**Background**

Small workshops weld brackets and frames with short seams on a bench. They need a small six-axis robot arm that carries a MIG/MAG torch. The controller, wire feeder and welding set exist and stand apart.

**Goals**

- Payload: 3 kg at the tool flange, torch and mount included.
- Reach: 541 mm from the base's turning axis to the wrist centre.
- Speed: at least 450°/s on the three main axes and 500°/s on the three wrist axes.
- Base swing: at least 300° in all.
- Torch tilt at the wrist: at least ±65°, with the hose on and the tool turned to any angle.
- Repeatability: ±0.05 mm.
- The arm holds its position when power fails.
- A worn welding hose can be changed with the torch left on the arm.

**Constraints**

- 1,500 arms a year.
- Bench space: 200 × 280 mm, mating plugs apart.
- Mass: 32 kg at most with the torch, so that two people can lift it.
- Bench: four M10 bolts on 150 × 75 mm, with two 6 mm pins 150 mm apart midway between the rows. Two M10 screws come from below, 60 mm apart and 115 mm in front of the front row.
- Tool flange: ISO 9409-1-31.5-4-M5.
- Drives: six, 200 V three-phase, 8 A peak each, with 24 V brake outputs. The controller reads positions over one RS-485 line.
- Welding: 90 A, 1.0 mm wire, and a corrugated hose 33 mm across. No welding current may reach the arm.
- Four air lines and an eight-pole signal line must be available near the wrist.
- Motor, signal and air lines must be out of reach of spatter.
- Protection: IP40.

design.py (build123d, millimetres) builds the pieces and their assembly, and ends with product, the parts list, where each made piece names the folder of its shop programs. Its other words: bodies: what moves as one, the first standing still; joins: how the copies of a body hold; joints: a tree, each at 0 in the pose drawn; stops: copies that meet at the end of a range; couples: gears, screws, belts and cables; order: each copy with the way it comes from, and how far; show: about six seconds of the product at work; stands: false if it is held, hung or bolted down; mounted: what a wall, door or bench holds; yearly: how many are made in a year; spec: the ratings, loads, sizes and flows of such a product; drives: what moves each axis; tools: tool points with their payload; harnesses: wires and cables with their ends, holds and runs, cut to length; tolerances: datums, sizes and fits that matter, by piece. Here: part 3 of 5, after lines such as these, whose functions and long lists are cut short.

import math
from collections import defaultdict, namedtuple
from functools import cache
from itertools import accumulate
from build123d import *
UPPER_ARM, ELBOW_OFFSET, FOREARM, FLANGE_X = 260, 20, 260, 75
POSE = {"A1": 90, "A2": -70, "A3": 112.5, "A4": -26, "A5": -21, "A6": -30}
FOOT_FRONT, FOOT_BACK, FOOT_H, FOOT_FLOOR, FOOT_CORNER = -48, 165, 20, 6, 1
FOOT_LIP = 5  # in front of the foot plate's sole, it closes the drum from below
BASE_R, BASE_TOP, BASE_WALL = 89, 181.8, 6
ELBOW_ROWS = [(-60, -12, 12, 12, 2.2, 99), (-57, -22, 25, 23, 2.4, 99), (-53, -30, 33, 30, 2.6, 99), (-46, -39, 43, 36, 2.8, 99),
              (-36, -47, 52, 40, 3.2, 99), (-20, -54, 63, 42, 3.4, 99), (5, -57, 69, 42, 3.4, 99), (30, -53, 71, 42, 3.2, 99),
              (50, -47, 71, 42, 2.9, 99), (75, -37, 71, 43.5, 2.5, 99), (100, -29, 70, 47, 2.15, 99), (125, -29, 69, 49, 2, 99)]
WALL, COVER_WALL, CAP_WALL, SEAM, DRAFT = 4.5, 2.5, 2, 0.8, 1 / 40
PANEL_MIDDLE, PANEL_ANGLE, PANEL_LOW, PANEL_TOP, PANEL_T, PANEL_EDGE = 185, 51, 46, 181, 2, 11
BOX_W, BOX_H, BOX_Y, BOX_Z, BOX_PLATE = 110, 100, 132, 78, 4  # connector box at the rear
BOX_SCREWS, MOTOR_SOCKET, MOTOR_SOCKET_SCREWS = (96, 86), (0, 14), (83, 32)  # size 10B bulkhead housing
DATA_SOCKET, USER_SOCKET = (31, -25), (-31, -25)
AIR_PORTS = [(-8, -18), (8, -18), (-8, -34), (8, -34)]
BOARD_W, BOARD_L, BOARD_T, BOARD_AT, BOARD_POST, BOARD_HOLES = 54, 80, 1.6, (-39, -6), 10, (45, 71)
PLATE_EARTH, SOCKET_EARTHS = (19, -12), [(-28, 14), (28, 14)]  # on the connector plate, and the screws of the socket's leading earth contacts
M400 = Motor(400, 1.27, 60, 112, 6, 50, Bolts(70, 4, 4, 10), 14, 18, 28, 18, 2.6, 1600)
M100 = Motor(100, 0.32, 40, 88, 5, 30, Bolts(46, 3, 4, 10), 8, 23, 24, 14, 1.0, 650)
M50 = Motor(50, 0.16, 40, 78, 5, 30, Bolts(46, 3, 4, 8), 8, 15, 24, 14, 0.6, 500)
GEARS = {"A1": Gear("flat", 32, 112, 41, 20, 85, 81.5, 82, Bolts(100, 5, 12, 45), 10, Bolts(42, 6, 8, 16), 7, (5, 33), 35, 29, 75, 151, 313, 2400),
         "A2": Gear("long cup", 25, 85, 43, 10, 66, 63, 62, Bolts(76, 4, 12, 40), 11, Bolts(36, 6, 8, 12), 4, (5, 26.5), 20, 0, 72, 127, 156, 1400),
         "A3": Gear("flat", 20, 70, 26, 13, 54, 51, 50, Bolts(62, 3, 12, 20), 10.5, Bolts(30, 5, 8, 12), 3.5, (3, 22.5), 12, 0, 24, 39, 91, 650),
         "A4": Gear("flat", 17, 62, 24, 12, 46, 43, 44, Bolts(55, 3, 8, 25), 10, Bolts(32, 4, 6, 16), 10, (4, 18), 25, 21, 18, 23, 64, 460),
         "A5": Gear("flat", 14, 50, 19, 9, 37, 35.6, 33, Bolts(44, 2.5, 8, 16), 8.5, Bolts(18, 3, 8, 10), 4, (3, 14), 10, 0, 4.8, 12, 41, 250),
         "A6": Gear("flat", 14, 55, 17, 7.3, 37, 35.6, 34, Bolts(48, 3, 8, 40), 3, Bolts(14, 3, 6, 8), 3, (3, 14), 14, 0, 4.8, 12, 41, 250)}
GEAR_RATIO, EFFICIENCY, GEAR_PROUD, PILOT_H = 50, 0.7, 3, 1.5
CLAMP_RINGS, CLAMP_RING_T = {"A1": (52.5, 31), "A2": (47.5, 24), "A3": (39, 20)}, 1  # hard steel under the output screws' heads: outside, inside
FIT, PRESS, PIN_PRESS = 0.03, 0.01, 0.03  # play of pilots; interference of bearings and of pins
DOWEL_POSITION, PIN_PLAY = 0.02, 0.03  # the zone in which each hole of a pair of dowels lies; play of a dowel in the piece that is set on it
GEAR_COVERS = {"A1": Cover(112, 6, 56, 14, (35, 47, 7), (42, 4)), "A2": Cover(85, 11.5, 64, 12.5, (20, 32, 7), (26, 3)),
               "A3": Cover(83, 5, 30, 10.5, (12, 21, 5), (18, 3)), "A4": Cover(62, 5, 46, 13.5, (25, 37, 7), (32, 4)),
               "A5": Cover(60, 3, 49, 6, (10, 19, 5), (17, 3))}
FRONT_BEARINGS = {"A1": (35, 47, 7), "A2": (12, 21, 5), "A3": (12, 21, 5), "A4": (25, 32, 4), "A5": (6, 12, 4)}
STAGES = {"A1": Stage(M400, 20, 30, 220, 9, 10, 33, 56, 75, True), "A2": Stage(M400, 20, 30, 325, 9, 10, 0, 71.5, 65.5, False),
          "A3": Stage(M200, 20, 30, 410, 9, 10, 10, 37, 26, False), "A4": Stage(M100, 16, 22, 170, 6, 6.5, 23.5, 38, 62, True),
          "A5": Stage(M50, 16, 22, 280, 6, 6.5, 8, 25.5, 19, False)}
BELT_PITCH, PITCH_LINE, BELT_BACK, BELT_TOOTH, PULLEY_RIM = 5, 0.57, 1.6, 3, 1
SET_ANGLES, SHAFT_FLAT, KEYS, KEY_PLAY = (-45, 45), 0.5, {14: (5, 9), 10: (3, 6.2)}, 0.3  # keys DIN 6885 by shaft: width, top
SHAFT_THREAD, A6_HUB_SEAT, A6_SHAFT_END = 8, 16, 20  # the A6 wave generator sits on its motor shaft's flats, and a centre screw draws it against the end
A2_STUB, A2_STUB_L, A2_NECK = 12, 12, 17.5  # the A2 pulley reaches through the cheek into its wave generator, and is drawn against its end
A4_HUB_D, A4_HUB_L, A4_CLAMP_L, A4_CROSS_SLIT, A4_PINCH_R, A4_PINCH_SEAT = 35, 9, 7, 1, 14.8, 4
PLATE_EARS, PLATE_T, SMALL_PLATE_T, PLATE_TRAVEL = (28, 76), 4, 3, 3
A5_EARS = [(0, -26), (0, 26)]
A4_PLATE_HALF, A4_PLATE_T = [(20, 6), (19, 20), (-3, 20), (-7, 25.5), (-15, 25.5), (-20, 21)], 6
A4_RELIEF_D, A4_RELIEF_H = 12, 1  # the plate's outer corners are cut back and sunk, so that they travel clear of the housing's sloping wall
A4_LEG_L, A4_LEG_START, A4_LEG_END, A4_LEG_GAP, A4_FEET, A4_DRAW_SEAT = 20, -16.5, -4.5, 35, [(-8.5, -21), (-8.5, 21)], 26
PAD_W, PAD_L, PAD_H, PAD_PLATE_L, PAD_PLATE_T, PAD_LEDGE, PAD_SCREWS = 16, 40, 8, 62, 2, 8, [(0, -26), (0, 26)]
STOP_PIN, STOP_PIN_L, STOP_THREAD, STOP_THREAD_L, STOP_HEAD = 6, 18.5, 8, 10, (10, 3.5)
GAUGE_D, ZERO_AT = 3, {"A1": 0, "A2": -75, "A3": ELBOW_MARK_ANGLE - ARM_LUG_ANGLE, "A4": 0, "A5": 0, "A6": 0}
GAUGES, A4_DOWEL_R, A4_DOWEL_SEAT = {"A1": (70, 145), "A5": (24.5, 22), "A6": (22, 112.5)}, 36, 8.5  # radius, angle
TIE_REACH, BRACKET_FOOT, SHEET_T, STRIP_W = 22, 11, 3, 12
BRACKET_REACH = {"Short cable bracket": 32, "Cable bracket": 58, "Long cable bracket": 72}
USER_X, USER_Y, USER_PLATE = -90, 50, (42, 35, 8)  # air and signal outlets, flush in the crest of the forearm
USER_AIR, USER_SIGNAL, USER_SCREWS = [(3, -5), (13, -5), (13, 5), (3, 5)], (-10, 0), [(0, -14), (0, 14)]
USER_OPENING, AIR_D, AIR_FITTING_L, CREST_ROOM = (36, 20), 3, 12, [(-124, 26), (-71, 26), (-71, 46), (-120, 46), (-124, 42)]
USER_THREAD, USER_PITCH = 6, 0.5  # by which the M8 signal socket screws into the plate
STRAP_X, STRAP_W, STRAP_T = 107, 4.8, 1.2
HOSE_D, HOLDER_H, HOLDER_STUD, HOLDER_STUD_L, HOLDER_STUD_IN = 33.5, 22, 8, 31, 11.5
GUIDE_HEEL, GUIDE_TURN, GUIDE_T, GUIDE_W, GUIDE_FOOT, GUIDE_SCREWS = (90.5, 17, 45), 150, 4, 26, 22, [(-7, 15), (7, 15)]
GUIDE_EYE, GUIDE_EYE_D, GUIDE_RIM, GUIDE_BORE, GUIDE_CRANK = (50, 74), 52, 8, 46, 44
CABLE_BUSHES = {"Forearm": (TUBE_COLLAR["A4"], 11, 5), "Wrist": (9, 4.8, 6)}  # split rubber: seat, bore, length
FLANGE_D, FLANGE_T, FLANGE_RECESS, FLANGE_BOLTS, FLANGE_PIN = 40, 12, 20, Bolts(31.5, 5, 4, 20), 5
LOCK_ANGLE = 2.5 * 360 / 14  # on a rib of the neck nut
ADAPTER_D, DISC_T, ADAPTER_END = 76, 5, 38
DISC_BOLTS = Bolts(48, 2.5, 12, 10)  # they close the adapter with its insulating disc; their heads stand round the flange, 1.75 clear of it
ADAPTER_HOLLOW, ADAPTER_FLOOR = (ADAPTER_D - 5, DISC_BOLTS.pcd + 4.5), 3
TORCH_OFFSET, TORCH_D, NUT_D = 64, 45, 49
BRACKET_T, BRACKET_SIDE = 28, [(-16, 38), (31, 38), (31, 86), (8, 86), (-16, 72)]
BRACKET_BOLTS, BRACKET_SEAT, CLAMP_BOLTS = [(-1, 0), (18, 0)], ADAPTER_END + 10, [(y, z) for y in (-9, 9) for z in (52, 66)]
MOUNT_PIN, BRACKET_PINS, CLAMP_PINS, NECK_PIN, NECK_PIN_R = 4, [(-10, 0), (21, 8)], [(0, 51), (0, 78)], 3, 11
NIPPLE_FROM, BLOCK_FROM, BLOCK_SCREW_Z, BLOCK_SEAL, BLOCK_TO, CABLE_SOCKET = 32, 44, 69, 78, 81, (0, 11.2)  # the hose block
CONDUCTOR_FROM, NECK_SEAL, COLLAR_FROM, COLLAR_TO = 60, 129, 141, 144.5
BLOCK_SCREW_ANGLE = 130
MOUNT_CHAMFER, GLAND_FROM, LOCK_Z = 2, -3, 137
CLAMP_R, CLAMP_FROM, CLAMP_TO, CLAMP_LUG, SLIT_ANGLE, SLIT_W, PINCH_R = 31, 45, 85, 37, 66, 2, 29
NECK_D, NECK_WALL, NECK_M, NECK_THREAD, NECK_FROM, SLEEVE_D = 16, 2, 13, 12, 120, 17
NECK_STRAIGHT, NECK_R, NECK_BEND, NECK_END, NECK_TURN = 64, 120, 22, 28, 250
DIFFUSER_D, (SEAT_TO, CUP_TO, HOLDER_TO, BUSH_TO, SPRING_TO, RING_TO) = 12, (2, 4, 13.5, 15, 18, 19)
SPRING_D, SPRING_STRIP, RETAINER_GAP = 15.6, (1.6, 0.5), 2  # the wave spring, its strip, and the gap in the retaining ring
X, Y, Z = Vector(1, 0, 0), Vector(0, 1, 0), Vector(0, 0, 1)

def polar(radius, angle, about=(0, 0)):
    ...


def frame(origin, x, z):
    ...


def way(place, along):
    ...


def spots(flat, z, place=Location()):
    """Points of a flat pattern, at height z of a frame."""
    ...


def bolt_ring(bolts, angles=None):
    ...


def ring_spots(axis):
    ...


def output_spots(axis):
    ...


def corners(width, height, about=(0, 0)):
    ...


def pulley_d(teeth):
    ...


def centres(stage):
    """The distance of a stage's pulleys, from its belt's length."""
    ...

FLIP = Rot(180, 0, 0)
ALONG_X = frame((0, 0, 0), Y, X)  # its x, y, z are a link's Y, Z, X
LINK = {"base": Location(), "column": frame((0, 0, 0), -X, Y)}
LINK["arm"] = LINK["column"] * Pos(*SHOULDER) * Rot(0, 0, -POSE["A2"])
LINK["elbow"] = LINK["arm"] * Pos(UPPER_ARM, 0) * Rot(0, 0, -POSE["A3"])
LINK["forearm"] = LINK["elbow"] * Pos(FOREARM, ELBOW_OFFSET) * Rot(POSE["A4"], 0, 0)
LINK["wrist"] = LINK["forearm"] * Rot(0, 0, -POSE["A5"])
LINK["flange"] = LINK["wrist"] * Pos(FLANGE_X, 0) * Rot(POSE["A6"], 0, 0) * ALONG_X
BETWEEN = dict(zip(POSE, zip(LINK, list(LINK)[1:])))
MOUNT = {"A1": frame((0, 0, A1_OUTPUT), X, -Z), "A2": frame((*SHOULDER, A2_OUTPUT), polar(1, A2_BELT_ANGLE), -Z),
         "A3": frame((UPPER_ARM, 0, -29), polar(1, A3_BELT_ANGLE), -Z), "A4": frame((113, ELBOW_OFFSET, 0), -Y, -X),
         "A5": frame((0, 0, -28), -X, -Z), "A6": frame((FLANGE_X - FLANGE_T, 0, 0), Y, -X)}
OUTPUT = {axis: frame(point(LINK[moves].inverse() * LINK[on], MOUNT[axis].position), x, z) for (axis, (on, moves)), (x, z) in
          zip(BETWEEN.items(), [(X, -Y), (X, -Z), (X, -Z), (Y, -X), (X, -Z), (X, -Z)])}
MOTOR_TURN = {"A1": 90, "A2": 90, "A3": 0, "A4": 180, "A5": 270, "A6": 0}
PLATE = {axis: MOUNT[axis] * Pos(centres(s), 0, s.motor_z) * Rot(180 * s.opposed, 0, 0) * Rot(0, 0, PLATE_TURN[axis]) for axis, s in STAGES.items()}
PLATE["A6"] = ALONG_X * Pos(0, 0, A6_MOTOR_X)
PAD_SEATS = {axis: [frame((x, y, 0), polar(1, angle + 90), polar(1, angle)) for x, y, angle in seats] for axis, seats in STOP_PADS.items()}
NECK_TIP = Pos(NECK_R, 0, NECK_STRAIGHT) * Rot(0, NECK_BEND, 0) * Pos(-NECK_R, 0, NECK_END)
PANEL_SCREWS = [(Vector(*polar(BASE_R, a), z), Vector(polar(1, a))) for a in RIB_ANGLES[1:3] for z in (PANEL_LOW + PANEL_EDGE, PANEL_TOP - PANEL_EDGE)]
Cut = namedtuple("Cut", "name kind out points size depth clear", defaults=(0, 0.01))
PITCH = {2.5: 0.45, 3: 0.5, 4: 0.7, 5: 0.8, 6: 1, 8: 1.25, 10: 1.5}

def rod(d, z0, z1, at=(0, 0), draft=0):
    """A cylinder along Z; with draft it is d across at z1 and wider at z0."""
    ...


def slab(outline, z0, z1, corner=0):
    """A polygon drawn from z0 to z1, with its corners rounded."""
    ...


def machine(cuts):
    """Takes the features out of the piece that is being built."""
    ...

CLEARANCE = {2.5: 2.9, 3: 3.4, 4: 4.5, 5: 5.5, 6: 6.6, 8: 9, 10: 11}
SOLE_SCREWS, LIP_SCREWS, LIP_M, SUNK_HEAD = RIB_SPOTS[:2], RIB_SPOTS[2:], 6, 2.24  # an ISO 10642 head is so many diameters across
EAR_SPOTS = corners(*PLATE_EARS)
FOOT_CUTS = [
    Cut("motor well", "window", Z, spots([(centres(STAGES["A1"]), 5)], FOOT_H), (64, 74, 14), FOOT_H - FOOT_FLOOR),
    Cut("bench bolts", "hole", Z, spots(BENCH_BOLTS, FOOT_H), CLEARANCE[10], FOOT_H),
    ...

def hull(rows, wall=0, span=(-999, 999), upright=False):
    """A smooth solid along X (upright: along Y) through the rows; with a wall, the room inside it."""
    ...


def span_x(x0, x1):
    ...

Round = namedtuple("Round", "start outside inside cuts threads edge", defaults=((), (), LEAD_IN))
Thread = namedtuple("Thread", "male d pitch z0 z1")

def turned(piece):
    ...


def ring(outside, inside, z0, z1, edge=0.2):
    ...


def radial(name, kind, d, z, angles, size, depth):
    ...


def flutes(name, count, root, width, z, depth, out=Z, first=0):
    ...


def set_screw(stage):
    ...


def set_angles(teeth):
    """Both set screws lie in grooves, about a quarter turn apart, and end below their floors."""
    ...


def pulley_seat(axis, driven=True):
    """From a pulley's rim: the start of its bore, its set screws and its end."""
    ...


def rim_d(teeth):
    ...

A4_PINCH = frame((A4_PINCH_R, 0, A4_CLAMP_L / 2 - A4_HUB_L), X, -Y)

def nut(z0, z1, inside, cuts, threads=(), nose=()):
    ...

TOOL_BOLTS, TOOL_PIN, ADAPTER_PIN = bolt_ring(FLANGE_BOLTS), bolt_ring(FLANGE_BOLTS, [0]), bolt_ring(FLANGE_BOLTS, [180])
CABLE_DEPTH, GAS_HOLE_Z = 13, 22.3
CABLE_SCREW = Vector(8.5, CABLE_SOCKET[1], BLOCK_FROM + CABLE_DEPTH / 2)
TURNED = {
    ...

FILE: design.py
    "Torch adapter": Round(DISC_T, [(ADAPTER_D, 18), (ADAPTER_D - 2, 20), (ADAPTER_D, ADAPTER_END)], [],
                           [Cut("screw heads", "pocket", Z, spots(TOOL_BOLTS, ADAPTER_END), 10, 26), Cut("bushes", "hole", Z, spots(TOOL_BOLTS, 12), CLEARANCE[6], 7),
                            Cut("bracket screws", "tap", Z, spots(BRACKET_BOLTS, ADAPTER_END), 5, 13),
                            Cut("bracket dowels", "ream", Z, spots(BRACKET_PINS, ADAPTER_END), MOUNT_PIN - PIN_PRESS, 5),
                            Cut("hollow", "spigot", -Z, [Z * DISC_T], ADAPTER_HOLLOW, ADAPTER_END - DISC_T - ADAPTER_FLOOR),
                            Cut("hollow middle", "pocket", -Z, [Z * DISC_T], FLANGE_RECESS - 2, 14),
                            Cut("disc's screws", "tap", -Z, spots(bolt_ring(DISC_BOLTS), DISC_T), DISC_BOLTS.m, 6),
                            Cut("pilot", "seat", -Z, [Z * DISC_T], FLANGE_RECESS, 3.5), Cut("pin", "ream", -Z, spots(ADAPTER_PIN, DISC_T), FLANGE_PIN - PIN_PRESS, 7)], edge=0.6),
    "Torch body": Round(GLAND_FROM + 4, [(42, 22), (39.6, 24.5), (TORCH_D, 99), (40, 102), (48, 119), (43, 132), (40, 140.5)], [(35, CONDUCTOR_FROM), (20, 126), (35.6, 140.5)],
                        radial("hose block's screw", "hole", TORCH_D, BLOCK_SCREW_Z, [BLOCK_SCREW_ANGLE], 5, 14) + radial("clamp's dowel", "ream", TORCH_D, CLAMP_PINS[1][1], [180], MOUNT_PIN, 5.5),
                        [Thread(True, 42, 1.5, GLAND_FROM + 4, 22.8)], 1),  # the thread runs out in its relief groove
    "Hose nut": nut(GLAND_FROM - 4, 21, [(HOSE_D + 0.5, GLAND_FROM), (42.4, GLAND_FROM + 2), (42, 21)],
                    [flutes("ribs", 20, NUT_D / 2 - 1.6, 3, GLAND_FROM - 4, 17.5, -Z)], [Thread(False, 42, 1.5, GLAND_FROM + 2, 21)]),
    # The neck nut is an insulating grip on a brass insert. This draws the neck's collar on the conductor's head, which carries the welding current;
    # the tube stops short of its socket's floor, and an O-ring round it keeps the gas in.
    "Neck nut": nut(132.5, 150, [(40.4, 141), (35, COLLAR_TO + 3), (SLEEVE_D + 0.4, 158)],
                    [flutes("ribs", 14, NUT_D / 2 - 2.5, 6, 150, 14), *radial("lock screw", "tap", NUT_D, LOCK_Z, [LOCK_ANGLE], 3, 6)], nose=[(22, 158)]),
    "Neck nut insert": Round(132.5, [(35.08, COLLAR_TO + 3)], [(30, COLLAR_TO - 3), (30.4, COLLAR_TO), (SLEEVE_D + 0.4, COLLAR_TO + 3)],
                             threads=[Thread(False, 30, 1.5, 132.5, COLLAR_TO - 3)]),
    "Torch conductor": Round(CONDUCTOR_FROM, [(20.08, 126), (24, 132), (30, COLLAR_FROM)],
                             [(12, 72), ((12, 11), 73.5), (11, NECK_FROM - 1), (NECK_D + 0.05, NECK_SEAL - 1), (NECK_D + 2.4, NECK_SEAL + 1), (NECK_D + 0.05, COLLAR_FROM)],
                             [Cut("neck's pin", "ream", Z, spots([polar(NECK_PIN_R, NECK_TURN)], COLLAR_FROM), NECK_PIN - PIN_PRESS, 5),
                              *radial("hose block's screw", "tap", 20.08, BLOCK_SCREW_Z, [BLOCK_SCREW_ANGLE], 5, 6.5)], [Thread(True, 30, 1.5, 132, COLLAR_FROM)]),
    "Neck collar": Round(COLLAR_FROM, [(28, COLLAR_TO)], [(NECK_D + 0.1, COLLAR_TO)],
                         [Cut("pin", "ream", Z, spots([polar(NECK_PIN_R, NECK_TURN)], COLLAR_TO), NECK_PIN, 4)]),
    # The hose's end, made up on the bench: the core tube with gas and wire liner is crimped on the nipple, the cable is clamped beside it.
    # Its pin plugs into the conductor, sealed by an O-ring and pressed by a screw in its waist.
    "Hose block": Round(NIPPLE_FROM, [((6.2, 6.8), NIPPLE_FROM + 2), (6.8, BLOCK_FROM), (34, CONDUCTOR_FROM), (12 - FIT, BLOCK_SCREW_Z - 4),
                                      ((12 - FIT, 10), BLOCK_SCREW_Z - 2.6), (10, BLOCK_SCREW_Z + 2.6), (11 - FIT, BLOCK_SEAL - 1), (8.6, BLOCK_SEAL + 1), (11 - FIT, BLOCK_TO)], [(5.2, BLOCK_TO)],
                        [Cut("cable socket", "pocket", -Z, spots([CABLE_SOCKET], BLOCK_FROM), 8.5, CABLE_DEPTH),
                         Cut("flats", "window", -Z, spots([(side * (CABLE_SCREW.X + 6), 0) for side in (-1, 1)], BLOCK_FROM), (12, 42, 5.5), 16.5),
                         Cut("flat", "window", -Z, spots([(0, -14)], BLOCK_FROM), (30, 12, 5.5), 16.5), Cut("cable screw", "tap", X, [CABLE_SCREW], 5, 7.5)], edge=0.3),
    "Nozzle holder": Round(-24, [((22, 25), -21), (25, -19), (24, -17), (25, -8), (24, -6), (25, -4), ((25, 23), -1), (21, 5.2), ((21, 18.4), 6.5), (18.4, 8.5), (20, HOLDER_TO)],
                           [(20.6, -3), (18.6, CUP_TO), (14.5, HOLDER_TO)], threads=[Thread(True, 20, 1, 8.5, HOLDER_TO)], edge=0.3),
    "Gas nozzle": Round(-1, [(23, 33), ((23, 18), 47)], [(21.1, 6.5), ((21.1, 20), 7), (20, HOLDER_TO), (20.4, HOLDER_TO + 2), (19, 33), ((19, 15.5), 47)],
                        threads=[Thread(False, 20, 1, 7, HOLDER_TO)]),
    "Gas diffuser": Round(-10, [(NECK_M, -2), (NECK_M - 1.6, 0), (NECK_D, SEAT_TO), (DIFFUSER_D, SPRING_TO - 0.1), (DIFFUSER_D - 0.8, RING_TO), (DIFFUSER_D, 32)], [(5, 24.5), (6, 32)],
                          [*radial("gas hole", "hole", DIFFUSER_D, GAS_HOLE_Z, (90, 180, 270), 2.5, 4.5), *radial("liner screw", "tap", DIFFUSER_D, GAS_HOLE_Z, [0], 3, 4.5),
                           Cut("spanner flats", "window", Z, spots([(-9, 0), (9, 0)], 32), (8, 14, 3.5), 6)],
                          [Thread(True, NECK_M, 1, -10, -2), Thread(False, 6, 1, 24.5, 32)], 0.2),
    "Contact tip": Round(26, [(6, 30.4), (4.6, 32), (8, 44), ((8, 4), 51)], [(2.5, 40), (1.2, 51)], threads=[Thread(True, 6, 1, 26, 30.4)], edge=0.3)}  # M6 x 25


def make_turned(name):
    return turned(TURNED[name])


def make_stop_screw():
    with BuildPart() as screw:
        add(make_turned("Stop screw"))
        with BuildSketch():
            RegularPolygon(STOP_HEAD[0] / 2, 6, major_radius=False)
        extrude(amount=STOP_PIN_L, both=True, mode=Mode.INTERSECT)
    return screw.part


def make_a4_pulley():
    with BuildPart() as clamped:
        add(make_turned("A4 pulley"))
        with BuildSketch(Plane.XY.offset(A4_CLAMP_L - A4_HUB_L)):
            Rectangle(A4_HUB_D, 2 * A4_HUB_D, align=(Align.MIN, Align.CENTER))  # the cross slit frees the hub's two jaws from the teeth
        extrude(amount=A4_CROSS_SLIT, mode=Mode.SUBTRACT)
    return clamped.part


def make_keyed_pulley(name):
    width, top = KEYS[TURNED[name].inside[-1][0]]
    with BuildPart() as keyed:
        add(make_turned(name))
        with BuildSketch():
            Rectangle(top + KEY_PLAY, width, align=(Align.MAX, Align.CENTER))  # keyway
        extrude(amount=20, mode=Mode.SUBTRACT)
    return keyed.part


# ---------------------------------------------------------------- plates, brackets and the torch mount
def sole_outline():
    """What stands on the bench: square-cornered, but for one front corner that runs round under the drum."""
    with BuildSketch() as sole:
        Polygon((-BASE_R, FOOT_FRONT), (BASE_R, FOOT_FRONT), (BASE_R, FOOT_BACK), (-BASE_R, FOOT_BACK), align=None)
        fillet(sole.vertices().sort_by_distance((BASE_R, FOOT_FRONT))[1:], FOOT_CORNER)
        fillet(sole.vertices().sort_by_distance((BASE_R, FOOT_FRONT))[0], -FOOT_FRONT)
    return sole.sketch


def foot_outline():
    with BuildSketch() as outline:
        add(sole_outline())
        Circle(BASE_R)
    return outline.sketch


def make_foot_plate():
    with BuildPart() as foot:
        extrude(foot_outline(), amount=FOOT_H)
        with BuildSketch():
            Rectangle(3 * BASE_R, 2 * BASE_R, align=(Align.CENTER, Align.MAX))
            add(sole_outline(), mode=Mode.SUBTRACT)
        extrude(amount=FOOT_H - FOOT_LIP, mode=Mode.SUBTRACT)
        machine(FOOT_CUTS)
        with Locations(*[Pos(at) * FLIP for at in spots(LIP_SCREWS, FOOT_H - FOOT_LIP)]):
            CounterSinkHole(CLEARANCE[LIP_M] / 2, SUNK_HEAD * LIP_M / 2, FOOT_H, 90)
    return foot.part


def make_base_panel():
    with BuildPart() as panel:
        with BuildSketch(Plane.XZ.rotated((0, 0, PANEL_MIDDLE - PANEL_ANGLE))):
            Polygon(*corners(PANEL_T, PANEL_TOP - PANEL_LOW, (BASE_R - PANEL_T / 2, (PANEL_TOP + PANEL_LOW) / 2)), align=None)
        revolve(axis=Axis.Z, revolution_arc=2 * PANEL_ANGLE)
        machine([Cut("screw", "hole", out, [at], CLEARANCE[4], 4) for at, out in PANEL_SCREWS])
    return panel.part


def motor_plate_blank(slot_angle):
    with BuildSketch() as blank:
        Polygon((30, -28), (30, 28), (20, 44), (-20, 44), (-30, 28), (-30, -28), (-20, -44), (20, -44), align=None)
        fillet(blank.vertices(), 3)
        Circle(M400.pilot / 2 + 0.15, mode=Mode.SUBTRACT)
        with Locations(*EAR_SPOTS):
            SlotCenterToCenter(PLATE_TRAVEL, CLEARANCE[4], slot_angle, mode=Mode.SUBTRACT)
    return blank.sketch


def a4_plate_outline():
    with BuildSketch() as outline:
        Polygon(*A4_PLATE_HALF, *[(x, -y) for x, y in A4_PLATE_HALF[::-1]], align=None)
        fillet([v for v in outline.vertices() if math.isclose(v.X, A4_PLATE_HALF[2][0])], 7)
        fillet([v for v in outline.vertices() if (round(v.X, 3), round(abs(v.Y), 3)) in A4_PLATE_HALF], 4)
    return outline.sketch


A4_PLATE_H = A4_PLATE_T + A4_LEG_L
A4_PLATE_CUTS = [
    Cut("belt way", "window", Z, spots([(-14, 0)], A4_PLATE_H), (36, A4_LEG_GAP, 6.5), A4_LEG_L),
    Cut("pulley room", "window", Z, spots([(A4_LEG_END + 16, 0)], A4_PLATE_H), (32, 62, 6.5), A4_LEG_L),
    Cut("way past the clamp hub", "window", Z, spots([(A4_LEG_START - 8, 0)], A4_PLATE_H), (16, 66, 6.5), A4_LEG_L),
    Cut("corner relief", "pocket", Z, spots(bolt_ring(M100.bolts, (-45, 45)), A4_PLATE_T), A4_RELIEF_D, A4_RELIEF_H),
    Cut("foot screws", "tap", Z, spots(A4_FEET, A4_PLATE_H), 3, 10),
    Cut("motor pilot", "seat", -Z, [Vector()], M100.pilot, A4_PLATE_T + 0.5),
    Cut("motor screws", "tap", -Z, spots(bolt_ring(M100.bolts), 0), M100.bolts.m, A4_PLATE_T + 1),
    Cut("tension screw", "tap", X, [Vector(A4_PLATE_HALF[0][0], 0, A4_PLATE_T / 2)], 3, 6.5)]


def make_a4_motor_plate():
    with BuildPart() as plate:
        extrude(a4_plate_outline(), amount=A4_PLATE_H)
        machine(A4_PLATE_CUTS)
    return plate.part


def clamp_ring_blank(axis):
    (outside, inside), bolts = CLAMP_RINGS[axis], GEARS[axis].output
    with BuildSketch() as blank:
        Circle(outside / 2)
        Circle(inside / 2, mode=Mode.SUBTRACT)
        with Locations(*output_spots(axis)):
            Circle(bolts.m / 2 + 0.2, mode=Mode.SUBTRACT)
    return blank.sketch


def a4_rim_blank():
    with BuildSketch() as blank:
        Circle(rim_d(STAGES["A4"].large) / 2)
        Circle(STAGES["A4"].bore / 2 + 0.1, mode=Mode.SUBTRACT)
    return blank.sketch


def a5_plate_blank():
    with BuildSketch() as blank:
        Polygon((20, -20), (20, 20), (6, 31), (-6, 31), (-20, 20), (-20, -20), (-6, -31), (6, -31), align=None)
        fillet(blank.vertices(), 3)
        Circle(M50.pilot / 2 + 0.15, mode=Mode.SUBTRACT)
        with Locations(*A5_EARS):
            SlotCenterToCenter(PLATE_TRAVEL, CLEARANCE[3], mode=Mode.SUBTRACT)
    return blank.sketch


def connector_plate_blank():
    with BuildSketch() as blank:
        RectangleRounded(BOX_W, BOX_H, 8)
        with Locations(MOTOR_SOCKET):
            RectangleRounded(66, 36, 2, mode=Mode.SUBTRACT)
        for d, places in ((16.3, [DATA_SOCKET, USER_SOCKET]), (10.3, AIR_PORTS), (CLEARANCE[4], corners(*BOX_SCREWS))):
            with Locations(*places):
                Circle(d / 2, mode=Mode.SUBTRACT)
    return blank.sketch


def user_plate_blank():
    with BuildSketch() as blank:
        RectangleRounded(*USER_PLATE[:2], 6)
    return blank.sketch


def strip_blank(reach):
    """A screw hole at the origin, and a waist for a cable tie at its reach."""
    with BuildSketch() as blank:
        with Locations((reach / 2, 0)):
            RectangleRounded(reach + 10, STRIP_W, 2)
        Circle(CLEARANCE[3] / 2, mode=Mode.SUBTRACT)
        with Locations((reach, STRIP_W / 2), (reach, -STRIP_W / 2)):
            Circle(2.5, mode=Mode.SUBTRACT)
    return blank.sketch


def motor_taps(motor, thickness):
    return Cut("motor screws", "tap", Z, spots(bolt_ring(motor.bolts), thickness), motor.bolts.m, thickness + 2)


# Flat pieces: blank, thickness
FLAT = {"A1 motor plate": (lambda: motor_plate_blank(0), PLATE_T, [motor_taps(M400, PLATE_T)]),
        "Arm motor plate": (lambda: motor_plate_blank(90), PLATE_T, [motor_taps(M400, PLATE_T)]),
        **{f"{axis} clamp ring": (lambda axis=axis: clamp_ring_blank(axis), CLAMP_RING_T, []) for axis in CLAMP_RINGS},
        "A5 motor plate": (a5_plate_blank, SMALL_PLATE_T, [motor_taps(M50, SMALL_PLATE_T)]),
        "A4 pulley rim": (a4_rim_blank, PULLEY_RIM, []),
        "Connector plate": (connector_plate_blank, BOX_PLATE, [Cut("socket and earth screws", "tap", Z, spots([*corners(*MOTOR_SOCKET_SCREWS, MOTOR_SOCKET), PLATE_EARTH], BOX_PLATE), 4, BOX_PLATE + 2)]),
        "User plate": (user_plate_blank, USER_PLATE[2], [Cut("air ports", "tap", Z, spots(USER_AIR, USER_PLATE[2]), 5, USER_PLATE[2] + 2),
                                                          Cut("signal socket", "tap", Z, spots([USER_SIGNAL], USER_PLATE[2]), 8, USER_PLATE[2] + 2),
                                                          Cut("screws", "hole", Z, spots(USER_SCREWS, USER_PLATE[2]), CLEARANCE[3], USER_PLATE[2] + 1)]),
        "Tie bar": (lambda: strip_blank(TIE_REACH), SHEET_T, [])}


def make_flat(name):
    blank, thickness, cuts = FLAT[name]
    with BuildPart() as plate:
        extrude(blank(), amount=thickness)
        machine(cuts)
    return plate.part


def make_cable_bracket(name):
    """A strip bent up at a right angle."""
    reach = BRACKET_REACH[name]
    with BuildPart() as bracket:
        with BuildSketch(Plane.XZ) as side:
            Polygon((-5, 0), (BRACKET_FOOT, 0), (BRACKET_FOOT, reach + 5), (BRACKET_FOOT - SHEET_T, reach + 5),
                    (BRACKET_FOOT - SHEET_T, SHEET_T), (-5, SHEET_T), align=None)
            fillet(side.vertices().sort_by_distance((BRACKET_FOOT, 0))[0], 2 * SHEET_T)
            fillet(side.vertices().sort_by_distance((BRACKET_FOOT - SHEET_T, SHEET_T))[0], SHEET_T)
        extrude(amount=STRIP_W / 2, both=True)
        fillet(bracket.edges().filter_by(Axis.Z).group_by(Axis.X)[0] + bracket.edges().filter_by(Axis.X).group_by(Axis.Z)[-1], 2)
        Hole(CLEARANCE[3] / 2, 2 * SHEET_T)
        with Locations(Plane.YZ.offset(BRACKET_FOOT)), Locations((STRIP_W / 2, reach), (-STRIP_W / 2, reach)):
            Hole(2.5, 2 * SHEET_T)  # waist for the cable tie
    return bracket.part


def guide_leg(start):
    """The hose bracket's upright part, from that height on: it is cranked over the upper arm's cover to its eye."""
    half = GUIDE_W / 2
    with BuildSketch() as leg:
        Polygon((-half, start), (half, start), (half, GUIDE_CRANK), (GUIDE_EYE[0], GUIDE_CRANK), (GUIDE_EYE[0], GUIDE_EYE[1] + 24), (-half, GUIDE_CRANK + 10), align=None)
        fillet([v for v in leg.vertices() if start + 1 < v.Y and v.X < GUIDE_W], 8)
        with Locations(GUIDE_EYE):
            Circle(GUIDE_EYE_D / 2 + GUIDE_RIM)
            Circle(GUIDE_EYE_D / 2, mode=Mode.SUBTRACT)
    return leg.sketch


GUIDE_CUTS = [Cut("screws", "hole", -Z, spots(GUIDE_SCREWS, 0), CLEARANCE[4], GUIDE_T + 1)]


def make_hose_bracket():
    """A plate bent up at a right angle."""
    with BuildPart() as bracket:
        with BuildSketch(Plane.YZ) as side:
            Polygon((0, 0), (GUIDE_FOOT, 0), (GUIDE_FOOT, GUIDE_T), (GUIDE_T, GUIDE_T), (GUIDE_T, 3 * GUIDE_T), (0, 3 * GUIDE_T), align=None)
            fillet(side.vertices().sort_by_distance((0, 0))[0], 2 * GUIDE_T)
            fillet(side.vertices().sort_by_distance((GUIDE_T, GUIDE_T))[0], GUIDE_T)
        extrude(amount=GUIDE_W / 2, both=True)
        extrude(Plane.XZ * guide_leg(3 * GUIDE_T), amount=GUIDE_T, dir=Y)
        machine(GUIDE_CUTS)
    return bracket.part


BRACKET_TOP, BRACKET_END = BRACKET_SIDE[2]
TORCH_BRACKET_CUTS = [
    Cut("adapter screw heads", "pocket", Z, spots(BRACKET_BOLTS, BRACKET_END), 10, BRACKET_END - BRACKET_SEAT),
    Cut("adapter screws", "hole", Z, spots(BRACKET_BOLTS, BRACKET_SEAT), CLEARANCE[5], BRACKET_SEAT - ADAPTER_END),
    Cut("adapter dowels", "ream", -Z, spots(BRACKET_PINS, ADAPTER_END), MOUNT_PIN + PIN_PLAY, 5.5),
    Cut("clamp dowels", "ream", X, spots(CLAMP_PINS, BRACKET_TOP, ALONG_X), MOUNT_PIN + PIN_PLAY, 5.3),
    Cut("clamp screw heads", "pocket", -X, spots(CLAMP_BOLTS, BRACKET_SIDE[0][0], ALONG_X), 8, 4),
    Cut("clamp screws", "hole", -X, spots(CLAMP_BOLTS, BRACKET_SIDE[0][0] + 4, ALONG_X), CLEARANCE[4], 43)]
SLIT = Rot(0, 0, SLIT_ANGLE)  # the clamp's own X lies in its slit
CLAMP_FOOT = SLIT.inverse() * Pos(BRACKET_TOP - TORCH_OFFSET, 0) * ALONG_X
PINCH = frame((PINCH_R, 0, (CLAMP_FROM + CLAMP_TO) / 2), X, -Y)
CLAMP_CUTS = [
    Cut("torch seat", "seat", Z, spots([(0, 0)], CLAMP_TO), TORCH_D, CLAMP_TO - CLAMP_FROM + 1),
    Cut("pinch screw head", "pocket", -Y, spots([(0, 0)], 26, PINCH), 10, 17),
    Cut("pinch screw", "hole", -Y, spots([(0, 0)], 9, PINCH), CLEARANCE[5], 9),
    Cut("pinch thread", "tap", -Y, spots([(0, 0)], 0, PINCH), 5, 13, 9),
    *[Cut("dowel", "ream", way(CLAMP_FOOT, -Z), spots([at], 0, CLAMP_FOOT), MOUNT_PIN - PIN_PRESS, depth) for at, depth in zip(CLAMP_PINS, (5, 12))],
    Cut("bracket screws", "tap", way(CLAMP_FOOT, -Z), spots(CLAMP_BOLTS, 0, CLAMP_FOOT), 4, 8),
    *radial("key hole", "hole", 2 * CLAMP_R, BLOCK_SCREW_Z, [BLOCK_SCREW_ANGLE - SLIT_ANGLE], CLEARANCE[5], 10)]


def make_torch_bracket():
    with BuildPart() as bracket:
        with BuildSketch(Plane.XZ):
            Polygon(*BRACKET_SIDE, align=None)
        extrude(amount=BRACKET_T / 2, both=True)
        chamfer(bracket.edges().filter_by(Axis.Y, reverse=True), MOUNT_CHAMFER)
        machine(TORCH_BRACKET_CUTS)
    return bracket.part


def clamp_outline():
    with BuildSketch() as outline:
        Circle(CLAMP_R)
        Polygon(polar(CLAMP_R, -55), (CLAMP_LUG, -12), (CLAMP_LUG, 12), polar(CLAMP_R, 55), align=None)  # pinch lug
        with Locations(SLIT.inverse()):
            Polygon(*corners(TORCH_OFFSET - BRACKET_TOP, BRACKET_T, ((BRACKET_TOP - TORCH_OFFSET) / 2, 0)), align=None)  # foot
        fillet([v for v in outline.vertices() if v.X < CLAMP_R / 2 and math.isclose(math.hypot(v.X, v.Y), CLAMP_R, abs_tol=0.01)], 5.5)
        fillet(outline.vertices().group_by(Axis.X)[-1], 4)
    return outline.sketch


def make_torch_clamp():
    with BuildPart() as clamp:
        extrude(Pos(0, 0, CLAMP_FROM) * clamp_outline(), amount=CLAMP_TO - CLAMP_FROM)
        chamfer(clamp.edges().filter_by(Plane.XY), MOUNT_CHAMFER)
        machine(CLAMP_CUTS)
        with Locations(PINCH):
            Box(24, 60, SLIT_W, mode=Mode.SUBTRACT)
    return clamp.part


def neck_tube(outside, inside, start, short):
    """A tube that follows the gooseneck."""
    bend = [(NECK_R - polar(NECK_R, a)[0], NECK_STRAIGHT + polar(NECK_R, a)[1]) for a in (0, NECK_BEND / 2, NECK_BEND)]
    with BuildPart() as tube:
        with BuildLine(Plane.XZ):
            Line((0, start), bend[0])
            ThreePointArc(*bend)
            Line(bend[2], polar(NECK_END - short, 90 - NECK_BEND, bend[2]))
        with BuildSketch(Plane.XY.offset(start)):
            Circle(outside / 2)
            Circle(inside / 2, mode=Mode.SUBTRACT)
        sweep()
    return tube.part


def make_gooseneck():
    with BuildPart() as neck:
        add(neck_tube(NECK_D, NECK_D - 2 * NECK_WALL, 0, 0))
        with Locations(NECK_TIP):
            Hole(NECK_M / 2, NECK_THREAD)  # a fine thread for the diffuser
    return neck.part


def make_wire_liner():
    return neck_tube(4, 1.5, NIPPLE_FROM - NECK_FROM, -25.5)  # the gas flows round it; it goes on to the feeder inside the hose's core tube


def make_neck_sleeve():
    return neck_tube(SLEEVE_D, NECK_D - 0.04, 28, 24.5)


# ---------------------------------------------------------------- bought units
def motor_outline(motor):
    with BuildSketch() as outline:
        Rectangle(motor.frame, motor.frame)
        with PolarLocations(motor.bolts.pcd / 2 + 5, 4, 45):
            RectangleRounded(10 + 2 * motor.bolts.m, 24, 1, mode=Mode.SUBTRACT)  # the corners make way for screws and driver
    return outline.sketch


def stator_end(motor):
    return motor.brake + motor.resolver - motor.length


def make_stator(motor):
    with BuildPart() as stator:
        with BuildSketch():
            RectangleRounded(motor.frame, motor.frame, motor.frame / 10 + 1)
            with Locations(*bolt_ring(motor.bolts)):
                Circle(CLEARANCE[motor.bolts.m] / 2, mode=Mode.SUBTRACT)
        extrude(amount=-motor.flange)
        extrude(motor_outline(motor), amount=stator_end(motor))
        Cylinder((motor.pilot - FIT) / 2, 5)
        add([rod(motor.shaft + 0.05, -motor.length, 5), rod(motor.frame / 2 + 1, stator_end(motor) + 4, -10)], mode=Mode.SUBTRACT)
    return stator.part


def shaft_flats(d, z0, z1, angles=SET_ANGLES):
    return [Rot(0, 0, a) * slab(corners(2, d, (d / 2 - SHAFT_FLAT + 1, 0)), z0, z1) for a in angles]


def shaft_key(d, end):
    width, top = KEYS[d]
    return slab(corners(width, width - 0.02, (width / 2 - top, 0)), end - 10.5, end - 0.5)


def make_a3_key():
    with BuildPart() as key:
        add(shaft_key(STAGES["A3"].bore, PULLEY_RIM + STAGES["A3"].face))
    return key.part


def make_rotor(motor):
    d, end = motor.shaft - 0.02, stator_end(motor)
    with BuildPart() as rotor:
        add(turned(Round(4 - motor.length, [(d, end + 4.1), (motor.frame / 2, -10.1), (d, motor.reach)], [(0, motor.reach - SHAFT_THREAD), (motor.bolts.m, motor.reach)])))
        add(shaft_flats(motor.shaft, 4, motor.reach), mode=Mode.SUBTRACT)
        if motor.shaft in KEYS:
            add(shaft_key(motor.shaft, motor.reach))
    return rotor.part


def make_brake(motor):
    with BuildPart() as brake:
        extrude(Pos(0, 0, stator_end(motor)) * motor_outline(motor), amount=-motor.brake)
        add(rod(motor.shaft + 0.05, -motor.length, 0), mode=Mode.SUBTRACT)
    return brake.part


def motor_sockets(motor):
    """Mouths of the power and the resolver socket, which look along +X."""
    return [Vector(motor.frame / 2 - sunk, y, motor.resolver / 2 - motor.length) for sunk, y in ((8, -7), (11, 6.5))]


def make_resolver(motor):
    power, signal = motor_sockets(motor)
    with BuildPart() as resolver:
        with BuildSketch(Plane.XY.offset(-motor.length)):
            Circle(motor.frame / 2 - 8)
            with Locations((power.X / 2, 0)):
                RectangleRounded(power.X, 28, 1)
        extrude(amount=motor.resolver)
        add(rod(motor.shaft + 0.05, 3 - motor.length, 0), mode=Mode.SUBTRACT)
        for mouth, size in ((power, (12.4, 10.3, 7.3)), (signal, (6.4, 12.9, 4.6))):
            with Locations(mouth):
                Box(*size, mode=Mode.SUBTRACT)
        with Locations(signal + (5, 1)):
            Box(10, 16, motor.resolver, mode=Mode.SUBTRACT)
    return resolver.part


def race(gear, play):
    """The vee of the crossed rollers, as steps from the ring's front to its back."""
    d, back = gear.hub - FIT + play, gear.floor - 0.8
    middle, half = (GEAR_PROUD + back) / 2, gear.size / 12
    return [(d, middle - half), ((d, d + 2 * half), middle), ((d + 2 * half, d), middle + half), (d, back)]


def output_depth(axis):
    """Of the tapped holes in a reducer's output."""
    gear = GEARS[axis]
    return gear.output.length - gear.web - CLAMP_RING_T * (axis in CLAMP_RINGS) + PITCH[gear.output.m] * 1.5


def make_roller_ring(axis):
    gear = GEARS[axis]
    heads = [Cut("heads", "pocket", -Z, spots(ring_spots(axis), 0), 1.5 * gear.ring.m + 1.4, gear.seat)] * (gear.seat > GEAR_PROUD)
    gauge = [Cut("gauge hole", "hole", -Z, spots([polar(GAUGES["A6"][0], -GAUGES["A6"][1])], GEAR_PROUD), GAUGE_D, 4)] * (axis == "A6")
    return turned(Round(GEAR_PROUD, [(gear.d - FIT, gear.length // 2)], [*race(gear, 0.06), (max(gear.cup, gear.hub + 0.4), gear.length // 2)],
                        [*heads, Cut("screws", "hole", -Z, spots(ring_spots(axis), 0), CLEARANCE[gear.ring.m], gear.length), *gauge], edge=0.2))

def make_circular_spline(axis):
    gear = GEARS[axis]
    return turned(Round(gear.length // 2, [(gear.d - FIT, gear.length), (gear.pilot - FIT, gear.length + 1.3)], [(gear.cup, gear.length + 1.3)],
                        [Cut("screws", "hole", -Z, spots(ring_spots(axis), 0), CLEARANCE[gear.ring.m], gear.length),
                         Cut("O-ring", "spigot", Z, spots([(0, 0)], gear.length), (gear.pilot + 3.4, gear.pilot + 0.6), 0.8)], edge=0.2))


def make_flexspline(axis):
    """The flexible cup, with the output flange that is the inner ring of the crossed rollers and seats the input shaft's second bearing."""
    gear = GEARS[axis]
    lip, inside = gear.length - 0.5, [(gear.bore, gear.floor)]
    if axis in FRONT_BEARINGS:
        _, seat, width = FRONT_BEARINGS[axis]
        inside = [(gear.bore, gear.floor - width - 0.5), (seat - 2, gear.floor - width), (seat - PRESS, gear.floor)]
    return turned(Round(0, [*race(gear, 0)[:-1], (gear.hub - FIT, gear.floor - 0.6), (gear.cup - 0.2, lip)], [*inside, (gear.cup - 1.4, lip)],
                        [Cut("output screws", "hole", -Z, spots(output_spots(axis), 0), gear.output.m, output_depth(axis)),
                         Cut("dowel", "hole", -Z, spots([(-gear.dowel[1], 0)], 0), gear.dowel[0] - PRESS, gear.dowel[0])], edge=0.2))


def make_wave_generator(axis):
    gear = GEARS[axis]
    front, cam = max(gear.floor + 2, gear.length - 1 - gear.size // 2), (gear.cup - 1.5, gear.length - 1)
    if axis == "A6":
        with BuildPart() as hub:
            add(turned(Round(front, [cam, (gear.shaft, A6_SHAFT_END + 10)], [(6, A6_HUB_SEAT), (CLEARANCE[3], A6_SHAFT_END), (M50.shaft, A6_SHAFT_END + 10)])))
            add(shaft_flats(M50.shaft + 0.02, A6_SHAFT_END, A6_SHAFT_END + 9))
        return hub.part
    stage, (journal, _, width) = STAGES[axis], FRONT_BEARINGS[axis]
    shoulder, _, top = [stage.pulley_z + z for z in pulley_seat(axis)]
    end = stage.pulley_z - A2_NECK if axis == "A2" else top
    shaft = [(gear.shaft - 0.02, end)] if axis == "A2" else [(gear.shaft - 0.02, shoulder), (stage.bore - 0.02, end)]  # the pulley stops on a shoulder
    with BuildPart() as generator:
        add(turned(Round(gear.floor - width, [(journal - 0.02, gear.floor), (journal + 1.6, front), cam, (gear.shaft + 1.6, gear.length + PILOT_H), *shaft], [(gear.bore, end)], edge=0.2)))
        if axis == "A2":
            add([rod(A2_STUB, end - A2_STUB_L - 1, end) - slab(corners(4, 20, (A2_STUB / 2 + 1.02, 0)), 0, end), rod(5, front - 3, end)], mode=Mode.SUBTRACT)
        elif axis != "A4":
            add(shaft_flats(stage.bore, shoulder + 0.5, end, set_angles(stage.large)), mode=Mode.SUBTRACT)
        if stage.bore in KEYS:
            add(shaft_key(stage.bore, end), mode=Mode.SUBTRACT)
    return generator.part


def make_belt(axis):
    stage = STAGES[axis]
    large, small, span = pulley_d(stage.large) / 2 + 0.02, pulley_d(stage.small) / 2 + 0.02, centres(stage)
    lean = math.degrees(math.asin((large - small) / span))
    with BuildPart() as belt:
        with BuildSketch(Plane.XY.offset(PULLEY_RIM + (stage.face - stage.width) / 2)):
            for back, mode in ((BELT_BACK, Mode.ADD), (0, Mode.SUBTRACT)):
                with BuildLine():
                    first = ThreePointArc(*[polar(large + back, a) for a in (90 - lean, 180, 270 + lean)])
                    second = ThreePointArc(*[polar(small + back, a, (span, 0)) for a in (lean - 90, 0, 90 - lean)])
                    Line(first @ 1, second @ 0)
                    Line(second @ 1, first @ 0)
                make_face(mode=mode)
            teeth = [polar(along, -lean, polar(large - 0.4, 90 - lean)) for along in range(13, int(span) - 10, BELT_PITCH)]
            with Locations(*teeth, *[(x, -y) for x, y in teeth]):
                Circle(BELT_TOOTH / 2)
        extrude(amount=stage.width)
    return belt.part


def ball_track(bore, outside, width, play):
    d = bore + 0.32 * (outside - bore) + play
    return [(d, 0.3 * width), (d + 0.25 * width, 0.7 * width), (d, width)]


def make_inner_ring(bore, outside, width):
    return turned(Round(0, ball_track(bore, outside, width, 0), [(bore, width)], edge=0.2))


def make_outer_ring(bore, outside, width):
    return turned(Round(0, [(outside, width)], ball_track(bore, outside, width, 0.06), edge=0.2))


def make_lip_seal(axis):
    (outside, width), bore = GEAR_COVERS[axis].seal, GEARS[axis].shaft
    return turned(Round(0.2, [(outside + 0.15, width)], [(outside - 2, 1), ((bore - 0.2, bore + 1), width - 0.8), (bore + 1, width)], edge=0))


def make_o_ring(bore, cord=1):
    with BuildPart() as o_ring:
        Torus((bore + cord) / 2, cord / 2)
    return o_ring.part


SCREW_KINDS = {"Cap": "ISO4762", "Button": "ISO7380", "Set": "ISO4026", "Countersunk": "ISO10642"}
HEADS = {2.5: (4.5, 2), 3: (5.5, 2.5), 4: (7, 3), 5: (8.5, 4), 6: (10, 5), 8: (13, 6)}  # head and key of a cap screw


def make_screw(kind, m, length):
    head, key = HEADS[m]
    shape, key, socket = {"Cap": ([(m, 0), (head, m)], key, 0.55 * m),
                          "Button": ([(m, 0), (1.9 * m, 0.08 * m), ((1.9 * m, 1.5 * m), 0.32 * m), ((1.5 * m, 0.85 * m), 0.55 * m)], key - 0.5, 0.35 * m),
                          "Countersunk": ([(m, (1 - SUNK_HEAD) * m / 2), ((m, SUNK_HEAD * m), 0)], key - 1, 0.5 * m),
                          "Low": ([(m, 0), (head, m / 2 + 1)], key - 1, 0.5 * m), "Set": ([(m, 0)], m / 2, 0.45 * m)}[kind]
    with BuildPart() as screw:
        add(turned(Round(-length, shape, [], edge=0.1 * m)))
        with BuildSketch(Plane.XY.offset(shape[-1][1])):
            RegularPolygon(key / 2, 6, major_radius=False)
        extrude(amount=-socket, mode=Mode.SUBTRACT)
    return screw.part


def make_hex_post(length, stud):
    """M3 spacer, 5.5 across flats, with a stud below."""
    with BuildPart() as spacer:
        with BuildSketch():
            RegularPolygon(2.75, 6, major_radius=False)
        extrude(amount=length)
        add(rod(3, 2, length), mode=Mode.SUBTRACT)
        add(rod(3, -stud, 0))
    return spacer.part


def make_thumb_screw():
    with BuildPart() as screw:
        add(turned(Round(-6, [(3, 0), (9.5, 4.5)], [], edge=0.8)))
        with PolarLocations(5, 12):
            Cylinder(0.7, 10, mode=Mode.SUBTRACT)
    return screw.part


def make_pull_dowel():
    return turned(Round(0, [(5, 20)], [(2.5, 6), (0, 20)], edge=0.5))


def make_hex_nut(thread, flats, height):
    with BuildPart() as lock_nut:
        with BuildSketch():
            RegularPolygon(flats / 2, 6, major_radius=False)
            Circle(thread / 2, mode=Mode.SUBTRACT)
        extrude(amount=height)
    return lock_nut.part


def make_motor_socket():
    with BuildPart() as socket:
        with BuildSketch():
            RectangleRounded(93, 43, 4)
            with Locations(*corners(*MOTOR_SOCKET_SCREWS)):
                Circle(CLEARANCE[4] / 2, mode=Mode.SUBTRACT)
        extrude(amount=4)
        add([slab(corners(73, 43), 0, 24, 4), slab(corners(64, 34), -14, 0, 2)])  # collar, and the crimp insert behind it
        add(slab(corners(66, 36), 10, 24, 2), mode=Mode.SUBTRACT)
        with Locations((0, 0, 14)), GridLocations(7, 5, 7, 6):
            Box(1.6, 1.6, 8)  # contacts
        with Locations((0, 0, 16)), GridLocations(44, 0, 2, 1):
            Cylinder(2.5, 51, rotation=(90, 0, 0))  # pegs for the hood's levers
    return socket.part


def make_m12_socket():
    return turned(Round(-12, [(16, 0), (19, 4), (12, 14)], [(0, 6), (9, 14)]))


def make_m8_socket():
    return turned(Round(-USER_THREAD, [(8, 0), (11, 2)], [(0, -3), (6, 2)]))


def make_air_bulkhead():
    return turned(Round(-18, [(10, 0), (13, 4), (9, 9)], [(AIR_D, -8), (2.5, -1), (4, 9)]))


def make_air_fitting():
    return turned(Round(-AIR_FITTING_L, [(8, 0), (5, 3)], [(AIR_D, -2), (2, 3)]))


def make_converter_board():
    with BuildPart() as board:
        with BuildSketch():
            Rectangle(BOARD_W, BOARD_L)
            with Locations(*corners(*BOARD_HOLES)):
                Circle(1.6, mode=Mode.SUBTRACT)
        extrude(amount=BOARD_T)
    return board.part


def make_hose_strap():
    """A strap round the elbow housing, with its lock below."""
    with BuildPart() as strap:
        add(hull(ELBOW_ROWS, -STRAP_T, (80, 200)) & span_x(STRAP_X - STRAP_W / 2, STRAP_X + STRAP_W / 2))
        with Locations(Pos(STRAP_X, ELBOW_OFFSET) * Rot(-150, 0, 0) * Pos(0, 50.5)):
            Box(7, 5, 7)
        add(hull(ELBOW_ROWS, -0.1, (80, 200)), mode=Mode.SUBTRACT)
    return strap.part


def make_hose_holder():
    """A pipe clamp on a stud, which takes the place of the right column cover's middle screw."""
    with BuildPart() as holder:
        add([rod(HOLDER_STUD, -HOLDER_STUD_L, 0), rod(13, 0, HOLDER_H - HOSE_D / 2 - 1)])
        with BuildSketch(Plane.XZ), Locations((0, HOLDER_H)):
            Circle(HOSE_D / 2 + 3)
            Circle(HOSE_D / 2, mode=Mode.SUBTRACT)
        extrude(amount=7, both=True)
    return holder.part


def make_stop_pad():
    with BuildPart() as pad:
        with BuildSketch(Plane.XY.offset(PAD_PLATE_T)):
            RectangleRounded(PAD_W, PAD_L, 2)
        extrude(amount=PAD_H - PAD_PLATE_T)
        fillet(pad.edges().group_by(Axis.Z)[-1], 1)
    return pad.part


def make_stop_pad_plate():
    with BuildPart() as plate:
        with BuildSketch():
            RectangleRounded(PAD_W, PAD_PLATE_L, 3)
            with Locations(*PAD_SCREWS):
                Circle(CLEARANCE[4] / 2, mode=Mode.SUBTRACT)
        extrude(amount=PAD_PLATE_T)
    return plate.part


def make_hole_plug(d):
    return turned(Round(-4.5, [((d - 0.6, d + 0.4), z) for z in (-3, -1.5, 0)], [], edge=0))


def make_insulating_bush():
    return turned(Round(-6.5, [(6.4, 0), (9.5, 1.5)], [(5.1, 1.5)], edge=0))


def make_hose_guide():
    """A flared bush that snaps into the bracket's eye."""
    return turned(Round(-3, [(GUIDE_EYE_D + 6, 0), (GUIDE_EYE_D - 0.1, GUIDE_T), ((GUIDE_EYE_D + 1, GUIDE_EYE_D - 0.6), GUIDE_T + 3)],
                        [((GUIDE_BORE + 6, GUIDE_BORE + 2), -1), ((GUIDE_BORE + 2, GUIDE_BORE), GUIDE_T / 2), ((GUIDE_BORE, GUIDE_BORE + 4), GUIDE_T + 3)], edge=0))


def make_cable_bush(link):
    seat, bore, length = CABLE_BUSHES[link]
    return ring(seat + 0.3, bore, 0, length, 0.5)


def make_neck_insulator():
    return turned(Round(-24, [(20.5, -3.5), (18.5, CUP_TO)], [(NECK_D + 0.1, SEAT_TO), (DIFFUSER_D + 0.1, CUP_TO)], edge=0.2))


def make_diffuser_insulator():
    return turned(Round(CUP_TO + 0.5, [(14.4, HOLDER_TO), (18.5, BUSH_TO)], [(DIFFUSER_D + 0.1, BUSH_TO)], edge=0.2))


def make_wave_spring():
    """Two turns of two waves each, crest to crest."""
    (width, thickness), r = SPRING_STRIP, SPRING_D / 2
    rise = (SPRING_TO - BUSH_TO) / 2 + 0.2 - thickness
    with BuildPart() as spring:
        with BuildSketch(Plane((0, 0, (BUSH_TO + SPRING_TO) / 2), X, -Y)):
            with BuildLine():
                inner, outer = [ThreePointArc((-r - 0.1, rise + z), (0, z), (r + 0.1, rise + z)) for z in (-0.02, thickness - 0.02)]
                Line(inner @ 0, outer @ 0)
                Line(inner @ 1, outer @ 1)
            make_face()
            mirror(about=Plane.XZ)
        extrude(amount=SPRING_D, both=True)
        add(ring(SPRING_D, SPRING_D - 2 * width, BUSH_TO - 1, SPRING_TO + 1, 0), mode=Mode.INTERSECT)
    return spring.part


def make_retaining_ring():
    with BuildPart() as retainer:
        with BuildSketch(Plane.XY.offset(SPRING_TO)):
            Circle(SPRING_D / 2)
            Circle(DIFFUSER_D / 2 - 0.4, mode=Mode.SUBTRACT)
            Rectangle(RETAINER_GAP, SPRING_D, align=(Align.CENTER, Align.MIN), mode=Mode.SUBTRACT)
        extrude(amount=RING_TO - SPRING_TO)
    return retainer.part


def make_blanking_plug():
    return turned(Round(-WALL - 1.5, [((41.4, 42.8), -WALL), (41.9, 0), (45, 0.6)], [(39.6, -1), (0, 0.6)], edge=0.2))


# ---------------------------------------------------------------- copies, in the order in which they go together
# Screws in metal go in with medium threadlocker; those of the reducers are of class 10.9 or better.
PLACES, BODIES, JOINS = defaultdict(list), {link: [] for link in LINK}, []


def copy(piece, body, place=Location(), link=None):
    """One more copy of a piece on a body, placed in a link's frame; gives its name."""
    PLACES[piece].append(LINK[link or body] * place)
    BODIES.setdefault(body, []).append(f"{piece}-{len(PLACES[piece])}")
    return BODIES[body][-1]


def put(names, link, out, travel):
    return {"put": [names] if isinstance(names, str) else names, "from": way(LINK[link], out), "travel": travel}


def fitted(piece, link, place, out, travel, into=None, by="press", body=None):
    name = copy(piece, body or link, place, link)
    if into:
        JOINS.append([name, into, by])
    return put(name, link, out, travel)


def upright(at, out):
    return Plane(origin=at, z_dir=out).location


def screws(kind, m, length, link, out, points, body=None, bright=False):
    return put([copy(f"{kind} screw M{m}x{length}" + " bright" * bright, body or link, upright(at, out), link) for at in points], link, out, length + 2)


def ring_screws(bolts, link, place, z, side, flat=None, kind="Cap", bright=False):
    return screws(kind, bolts.m, bolts.length, link, way(place, Z * side), spots(flat or bolt_ring(bolts), z, place), bright=bright)


def set_screws(size, shaft, link, body, place, z, angles=SET_ANGLES):
    return [screws("Set", *size, link, way(place, polar(1, a)), spots([polar(shaft / 2 - SHAFT_FLAT + size[1], a)], z, place), body) for a in angles]


def group(name, steps, link, out, travel):
    return [{"group": name, "steps": steps}, put(f"@{name}", link, out, travel)]


def bearing_name(size):
    return "Bearing " + "x".join(map(str, size))


def ball_bearing(size, link, place, outer_body, inner_body, housing):
    rings = [copy(f"{bearing_name(size)} outer ring", outer_body, place, link), copy(f"{bearing_name(size)} inner ring", inner_body, place, link)]
    JOINS.append([rings[0], housing, "press"])
    return rings


def reducer(axis):
    """The strain wave unit. Its dowel is pressed in while an anvil still reaches into the empty cup; bearing, wave generator and O-ring follow."""
    (on, moves), gear, place = BETWEEN[axis], GEARS[axis], MOUNT[axis]
    out, cup, (pin, radius) = way(place, Z), copy(f"{axis} flexspline", moves, OUTPUT[axis]), gear.dowel
    steps = [{"put": [copy(f"{axis} circular spline", on, place), copy(f"{axis} roller ring", on, place), cup]},
             fitted(f"Dowel {pin}x{2 * pin}", moves, OUTPUT[axis] * Pos(-radius, 0, -pin), way(OUTPUT[axis], -Z), 10, cup)]
    if axis in STAGES:
        size = FRONT_BEARINGS[axis]
        rings = ball_bearing(size, on, place * Pos(0, 0, gear.floor - size[2]), moves, f"{axis} input", cup)
        steps += [put(rings, on, out, gear.length), fitted(f"{axis} wave generator", on, place, out, gear.length, rings[1], "glue", f"{axis} input")]
    return [*steps, fitted(f"O-ring {gear.pilot + 1}", on, place * Pos(0, 0, gear.length - 0.4), out, 40)]


def gear_head(axis):
    """On the bench: the reducer, its cover with seal and input bearing, and the driven pulley."""
    on, gear, cover, stage, place = BETWEEN[axis][0], GEARS[axis], GEAR_COVERS[axis], STAGES[axis], MOUNT[axis]
    out, fast, seat = way(place, Z), f"{axis} input", place * Pos(0, 0, gear.length + PILOT_H)
    lid = copy(f"{axis} gear cover", on, place * Pos(0, 0, gear.length))
    seal = fitted(f"{axis} lip seal", on, seat * Pos(0, 0, cover.bearing[2]), -out, 20, lid)
    rings = ball_bearing(cover.bearing, on, seat, on, fast, lid)
    JOINS.append([rings[1], f"{axis} wave generator-1", "glue"])  # retaining compound in 0.02 of play
    steps = [*reducer(axis), *group(f"{axis} cover", [{"put": [lid]}, seal, put(rings, on, -out, 15)], on, out, 40)]
    if axis not in ("A1", "A4"):
        steps.append(ring_screws(gear.ring, on, place, gear.seat, -1))
    wheel = place * Pos(0, 0, stage.pulley_z)
    if axis == "A4":
        hub = wheel * Pos(0, 0, PULLEY_RIM + stage.face) * Rot(0, 180, 0)
        JOINS.append(["A4 pulley rim-1", "A4 pulley-1", "glue"])
        steps += [fitted("A4 pulley rim", on, wheel, out, 20, body=fast), fitted("A4 pulley", on, hub, out, 20, "A4 wave generator-1", "clamp", fast),
                  screws("Cap", 2.5, 10, on, way(hub, -Y), spots([(0, 0)], A4_PINCH_SEAT, hub * A4_PINCH), fast)]
    elif axis != "A2":
        if stage.bore in KEYS:
            steps.append(fitted(f"{axis} key", on, wheel, way(wheel, -X), 5, body=fast))
        steps += [fitted(f"{axis} pulley", on, wheel, out, 15, body=fast), *set_screws(set_screw(stage), stage.bore, on, fast, wheel, pulley_seat(axis)[1], set_angles(stage.large))]
    return steps


MOTOR_OF = {axis: STAGES[axis].motor if axis in STAGES else M50 for axis in POSE}
MOTOR_AT = {axis: PLATE[axis] * Rot(0, 0, MOTOR_TURN[axis]) for axis in POSE}
MOTOR_COPIES, MOTOR_PULLEYS = {}, {}
# What strikes, and what it meets at the lower and the upper end of the range.
STOP_COPIES = {"A1": ["A1 stop sleeve-1", "Column-1", "Column-1"], "A2": [], "A3": [], "A5": ["Stop screw-1", "Stop buffer-1", "Stop buffer-2"]}


def motor(axis):
    on, watts = BETWEEN[axis][0], MOTOR_OF[axis].watts
    MOTOR_COPIES[axis] = [copy(f"Motor {watts} W {part}", *((f"{axis} rotor", PLATE[axis]) if part == "rotor" else (on, MOTOR_AT[axis])), on) for part in ("stator", "rotor", "brake", "resolver")]
    return {"put": MOTOR_COPIES[axis]}


def motor_set(axis, plate):
    """On the bench: the motor, its plate and its pulley."""
    on, stage, out, fast = BETWEEN[axis][0], STAGES[axis], way(PLATE[axis], Z), f"{axis} rotor"
    rim = stage.pulley_z + stage.face + 2 * PULLEY_RIM
    wheel = PLATE[axis] * Pos(0, 0, abs(rim - stage.motor_z)) * Rot(0 if stage.opposed else 180, 0, 0)
    steps = [motor(axis), fitted(plate, on, PLATE[axis], out, 30), ring_screws(stage.motor.bolts, on, PLATE[axis], -stage.motor.flange, -1),
             fitted(f"Motor pulley {stage.small}", on, wheel, out, 20, body=fast)]
    MOTOR_PULLEYS[axis] = steps[-1]["put"][0]
    return steps + set_screws(set_screw(stage), stage.motor.shaft, on, fast, wheel, PULLEY_RIM + stage.face / 2)


def belt(axis):
    """The endless belt is looped over its pulleys while the motor plate is loose"""
    return {"put": [copy(f"{axis} belt", BETWEEN[axis][0], MOUNT[axis] * Pos(0, 0, STAGES[axis].pulley_z))], "in_place": "wound"}


def output_screws(axis, **coming):
    """The clamp ring, if the axis has one, and the screws; those of A2 and A3 have low heads, to leave room for harness and motor."""
    gear, link, place, ringed = GEARS[axis], BETWEEN[axis][1], OUTPUT[axis], axis in CLAMP_RINGS
    grip = gear.web + CLAMP_RING_T * ringed
    steps = [fitted(f"{axis} clamp ring", link, place * Pos(0, 0, -grip), way(place, -Z), 40)] if ringed else []
    steps.append(ring_screws(gear.output, link, place, -grip, -1, output_spots(axis), kind="Low" if axis in ("A2", "A3") else "Cap"))
    return [{"put": step["put"], **coming} if "path" in coming else {**step, **coming} for step in steps]


HOUSING = dict(zip(LINK, ("Base-1", "Column-1", "Upper arm-1", "Elbow housing-1", "Forearm-1", "Wrist body-1")))


def stop_pads(axis):
    on, steps = BETWEEN[axis][0], []
    STOP_COPIES[axis].append(HOUSING[BETWEEN[axis][1]])
    for seat in PAD_SEATS[axis]:
        pad, plate = copy("Stop pad", on, seat), copy("Stop pad plate", on, seat)
        STOP_COPIES[axis].append(pad)
        JOINS.append([pad, plate, "glue"])  # the pad comes bonded to its plate
        steps += [put([plate, pad], on, way(seat, Z), 15), screws("Button", 4, 10, on, way(seat, Z), spots(PAD_SCREWS, PAD_PLATE_T, seat))]
    return steps
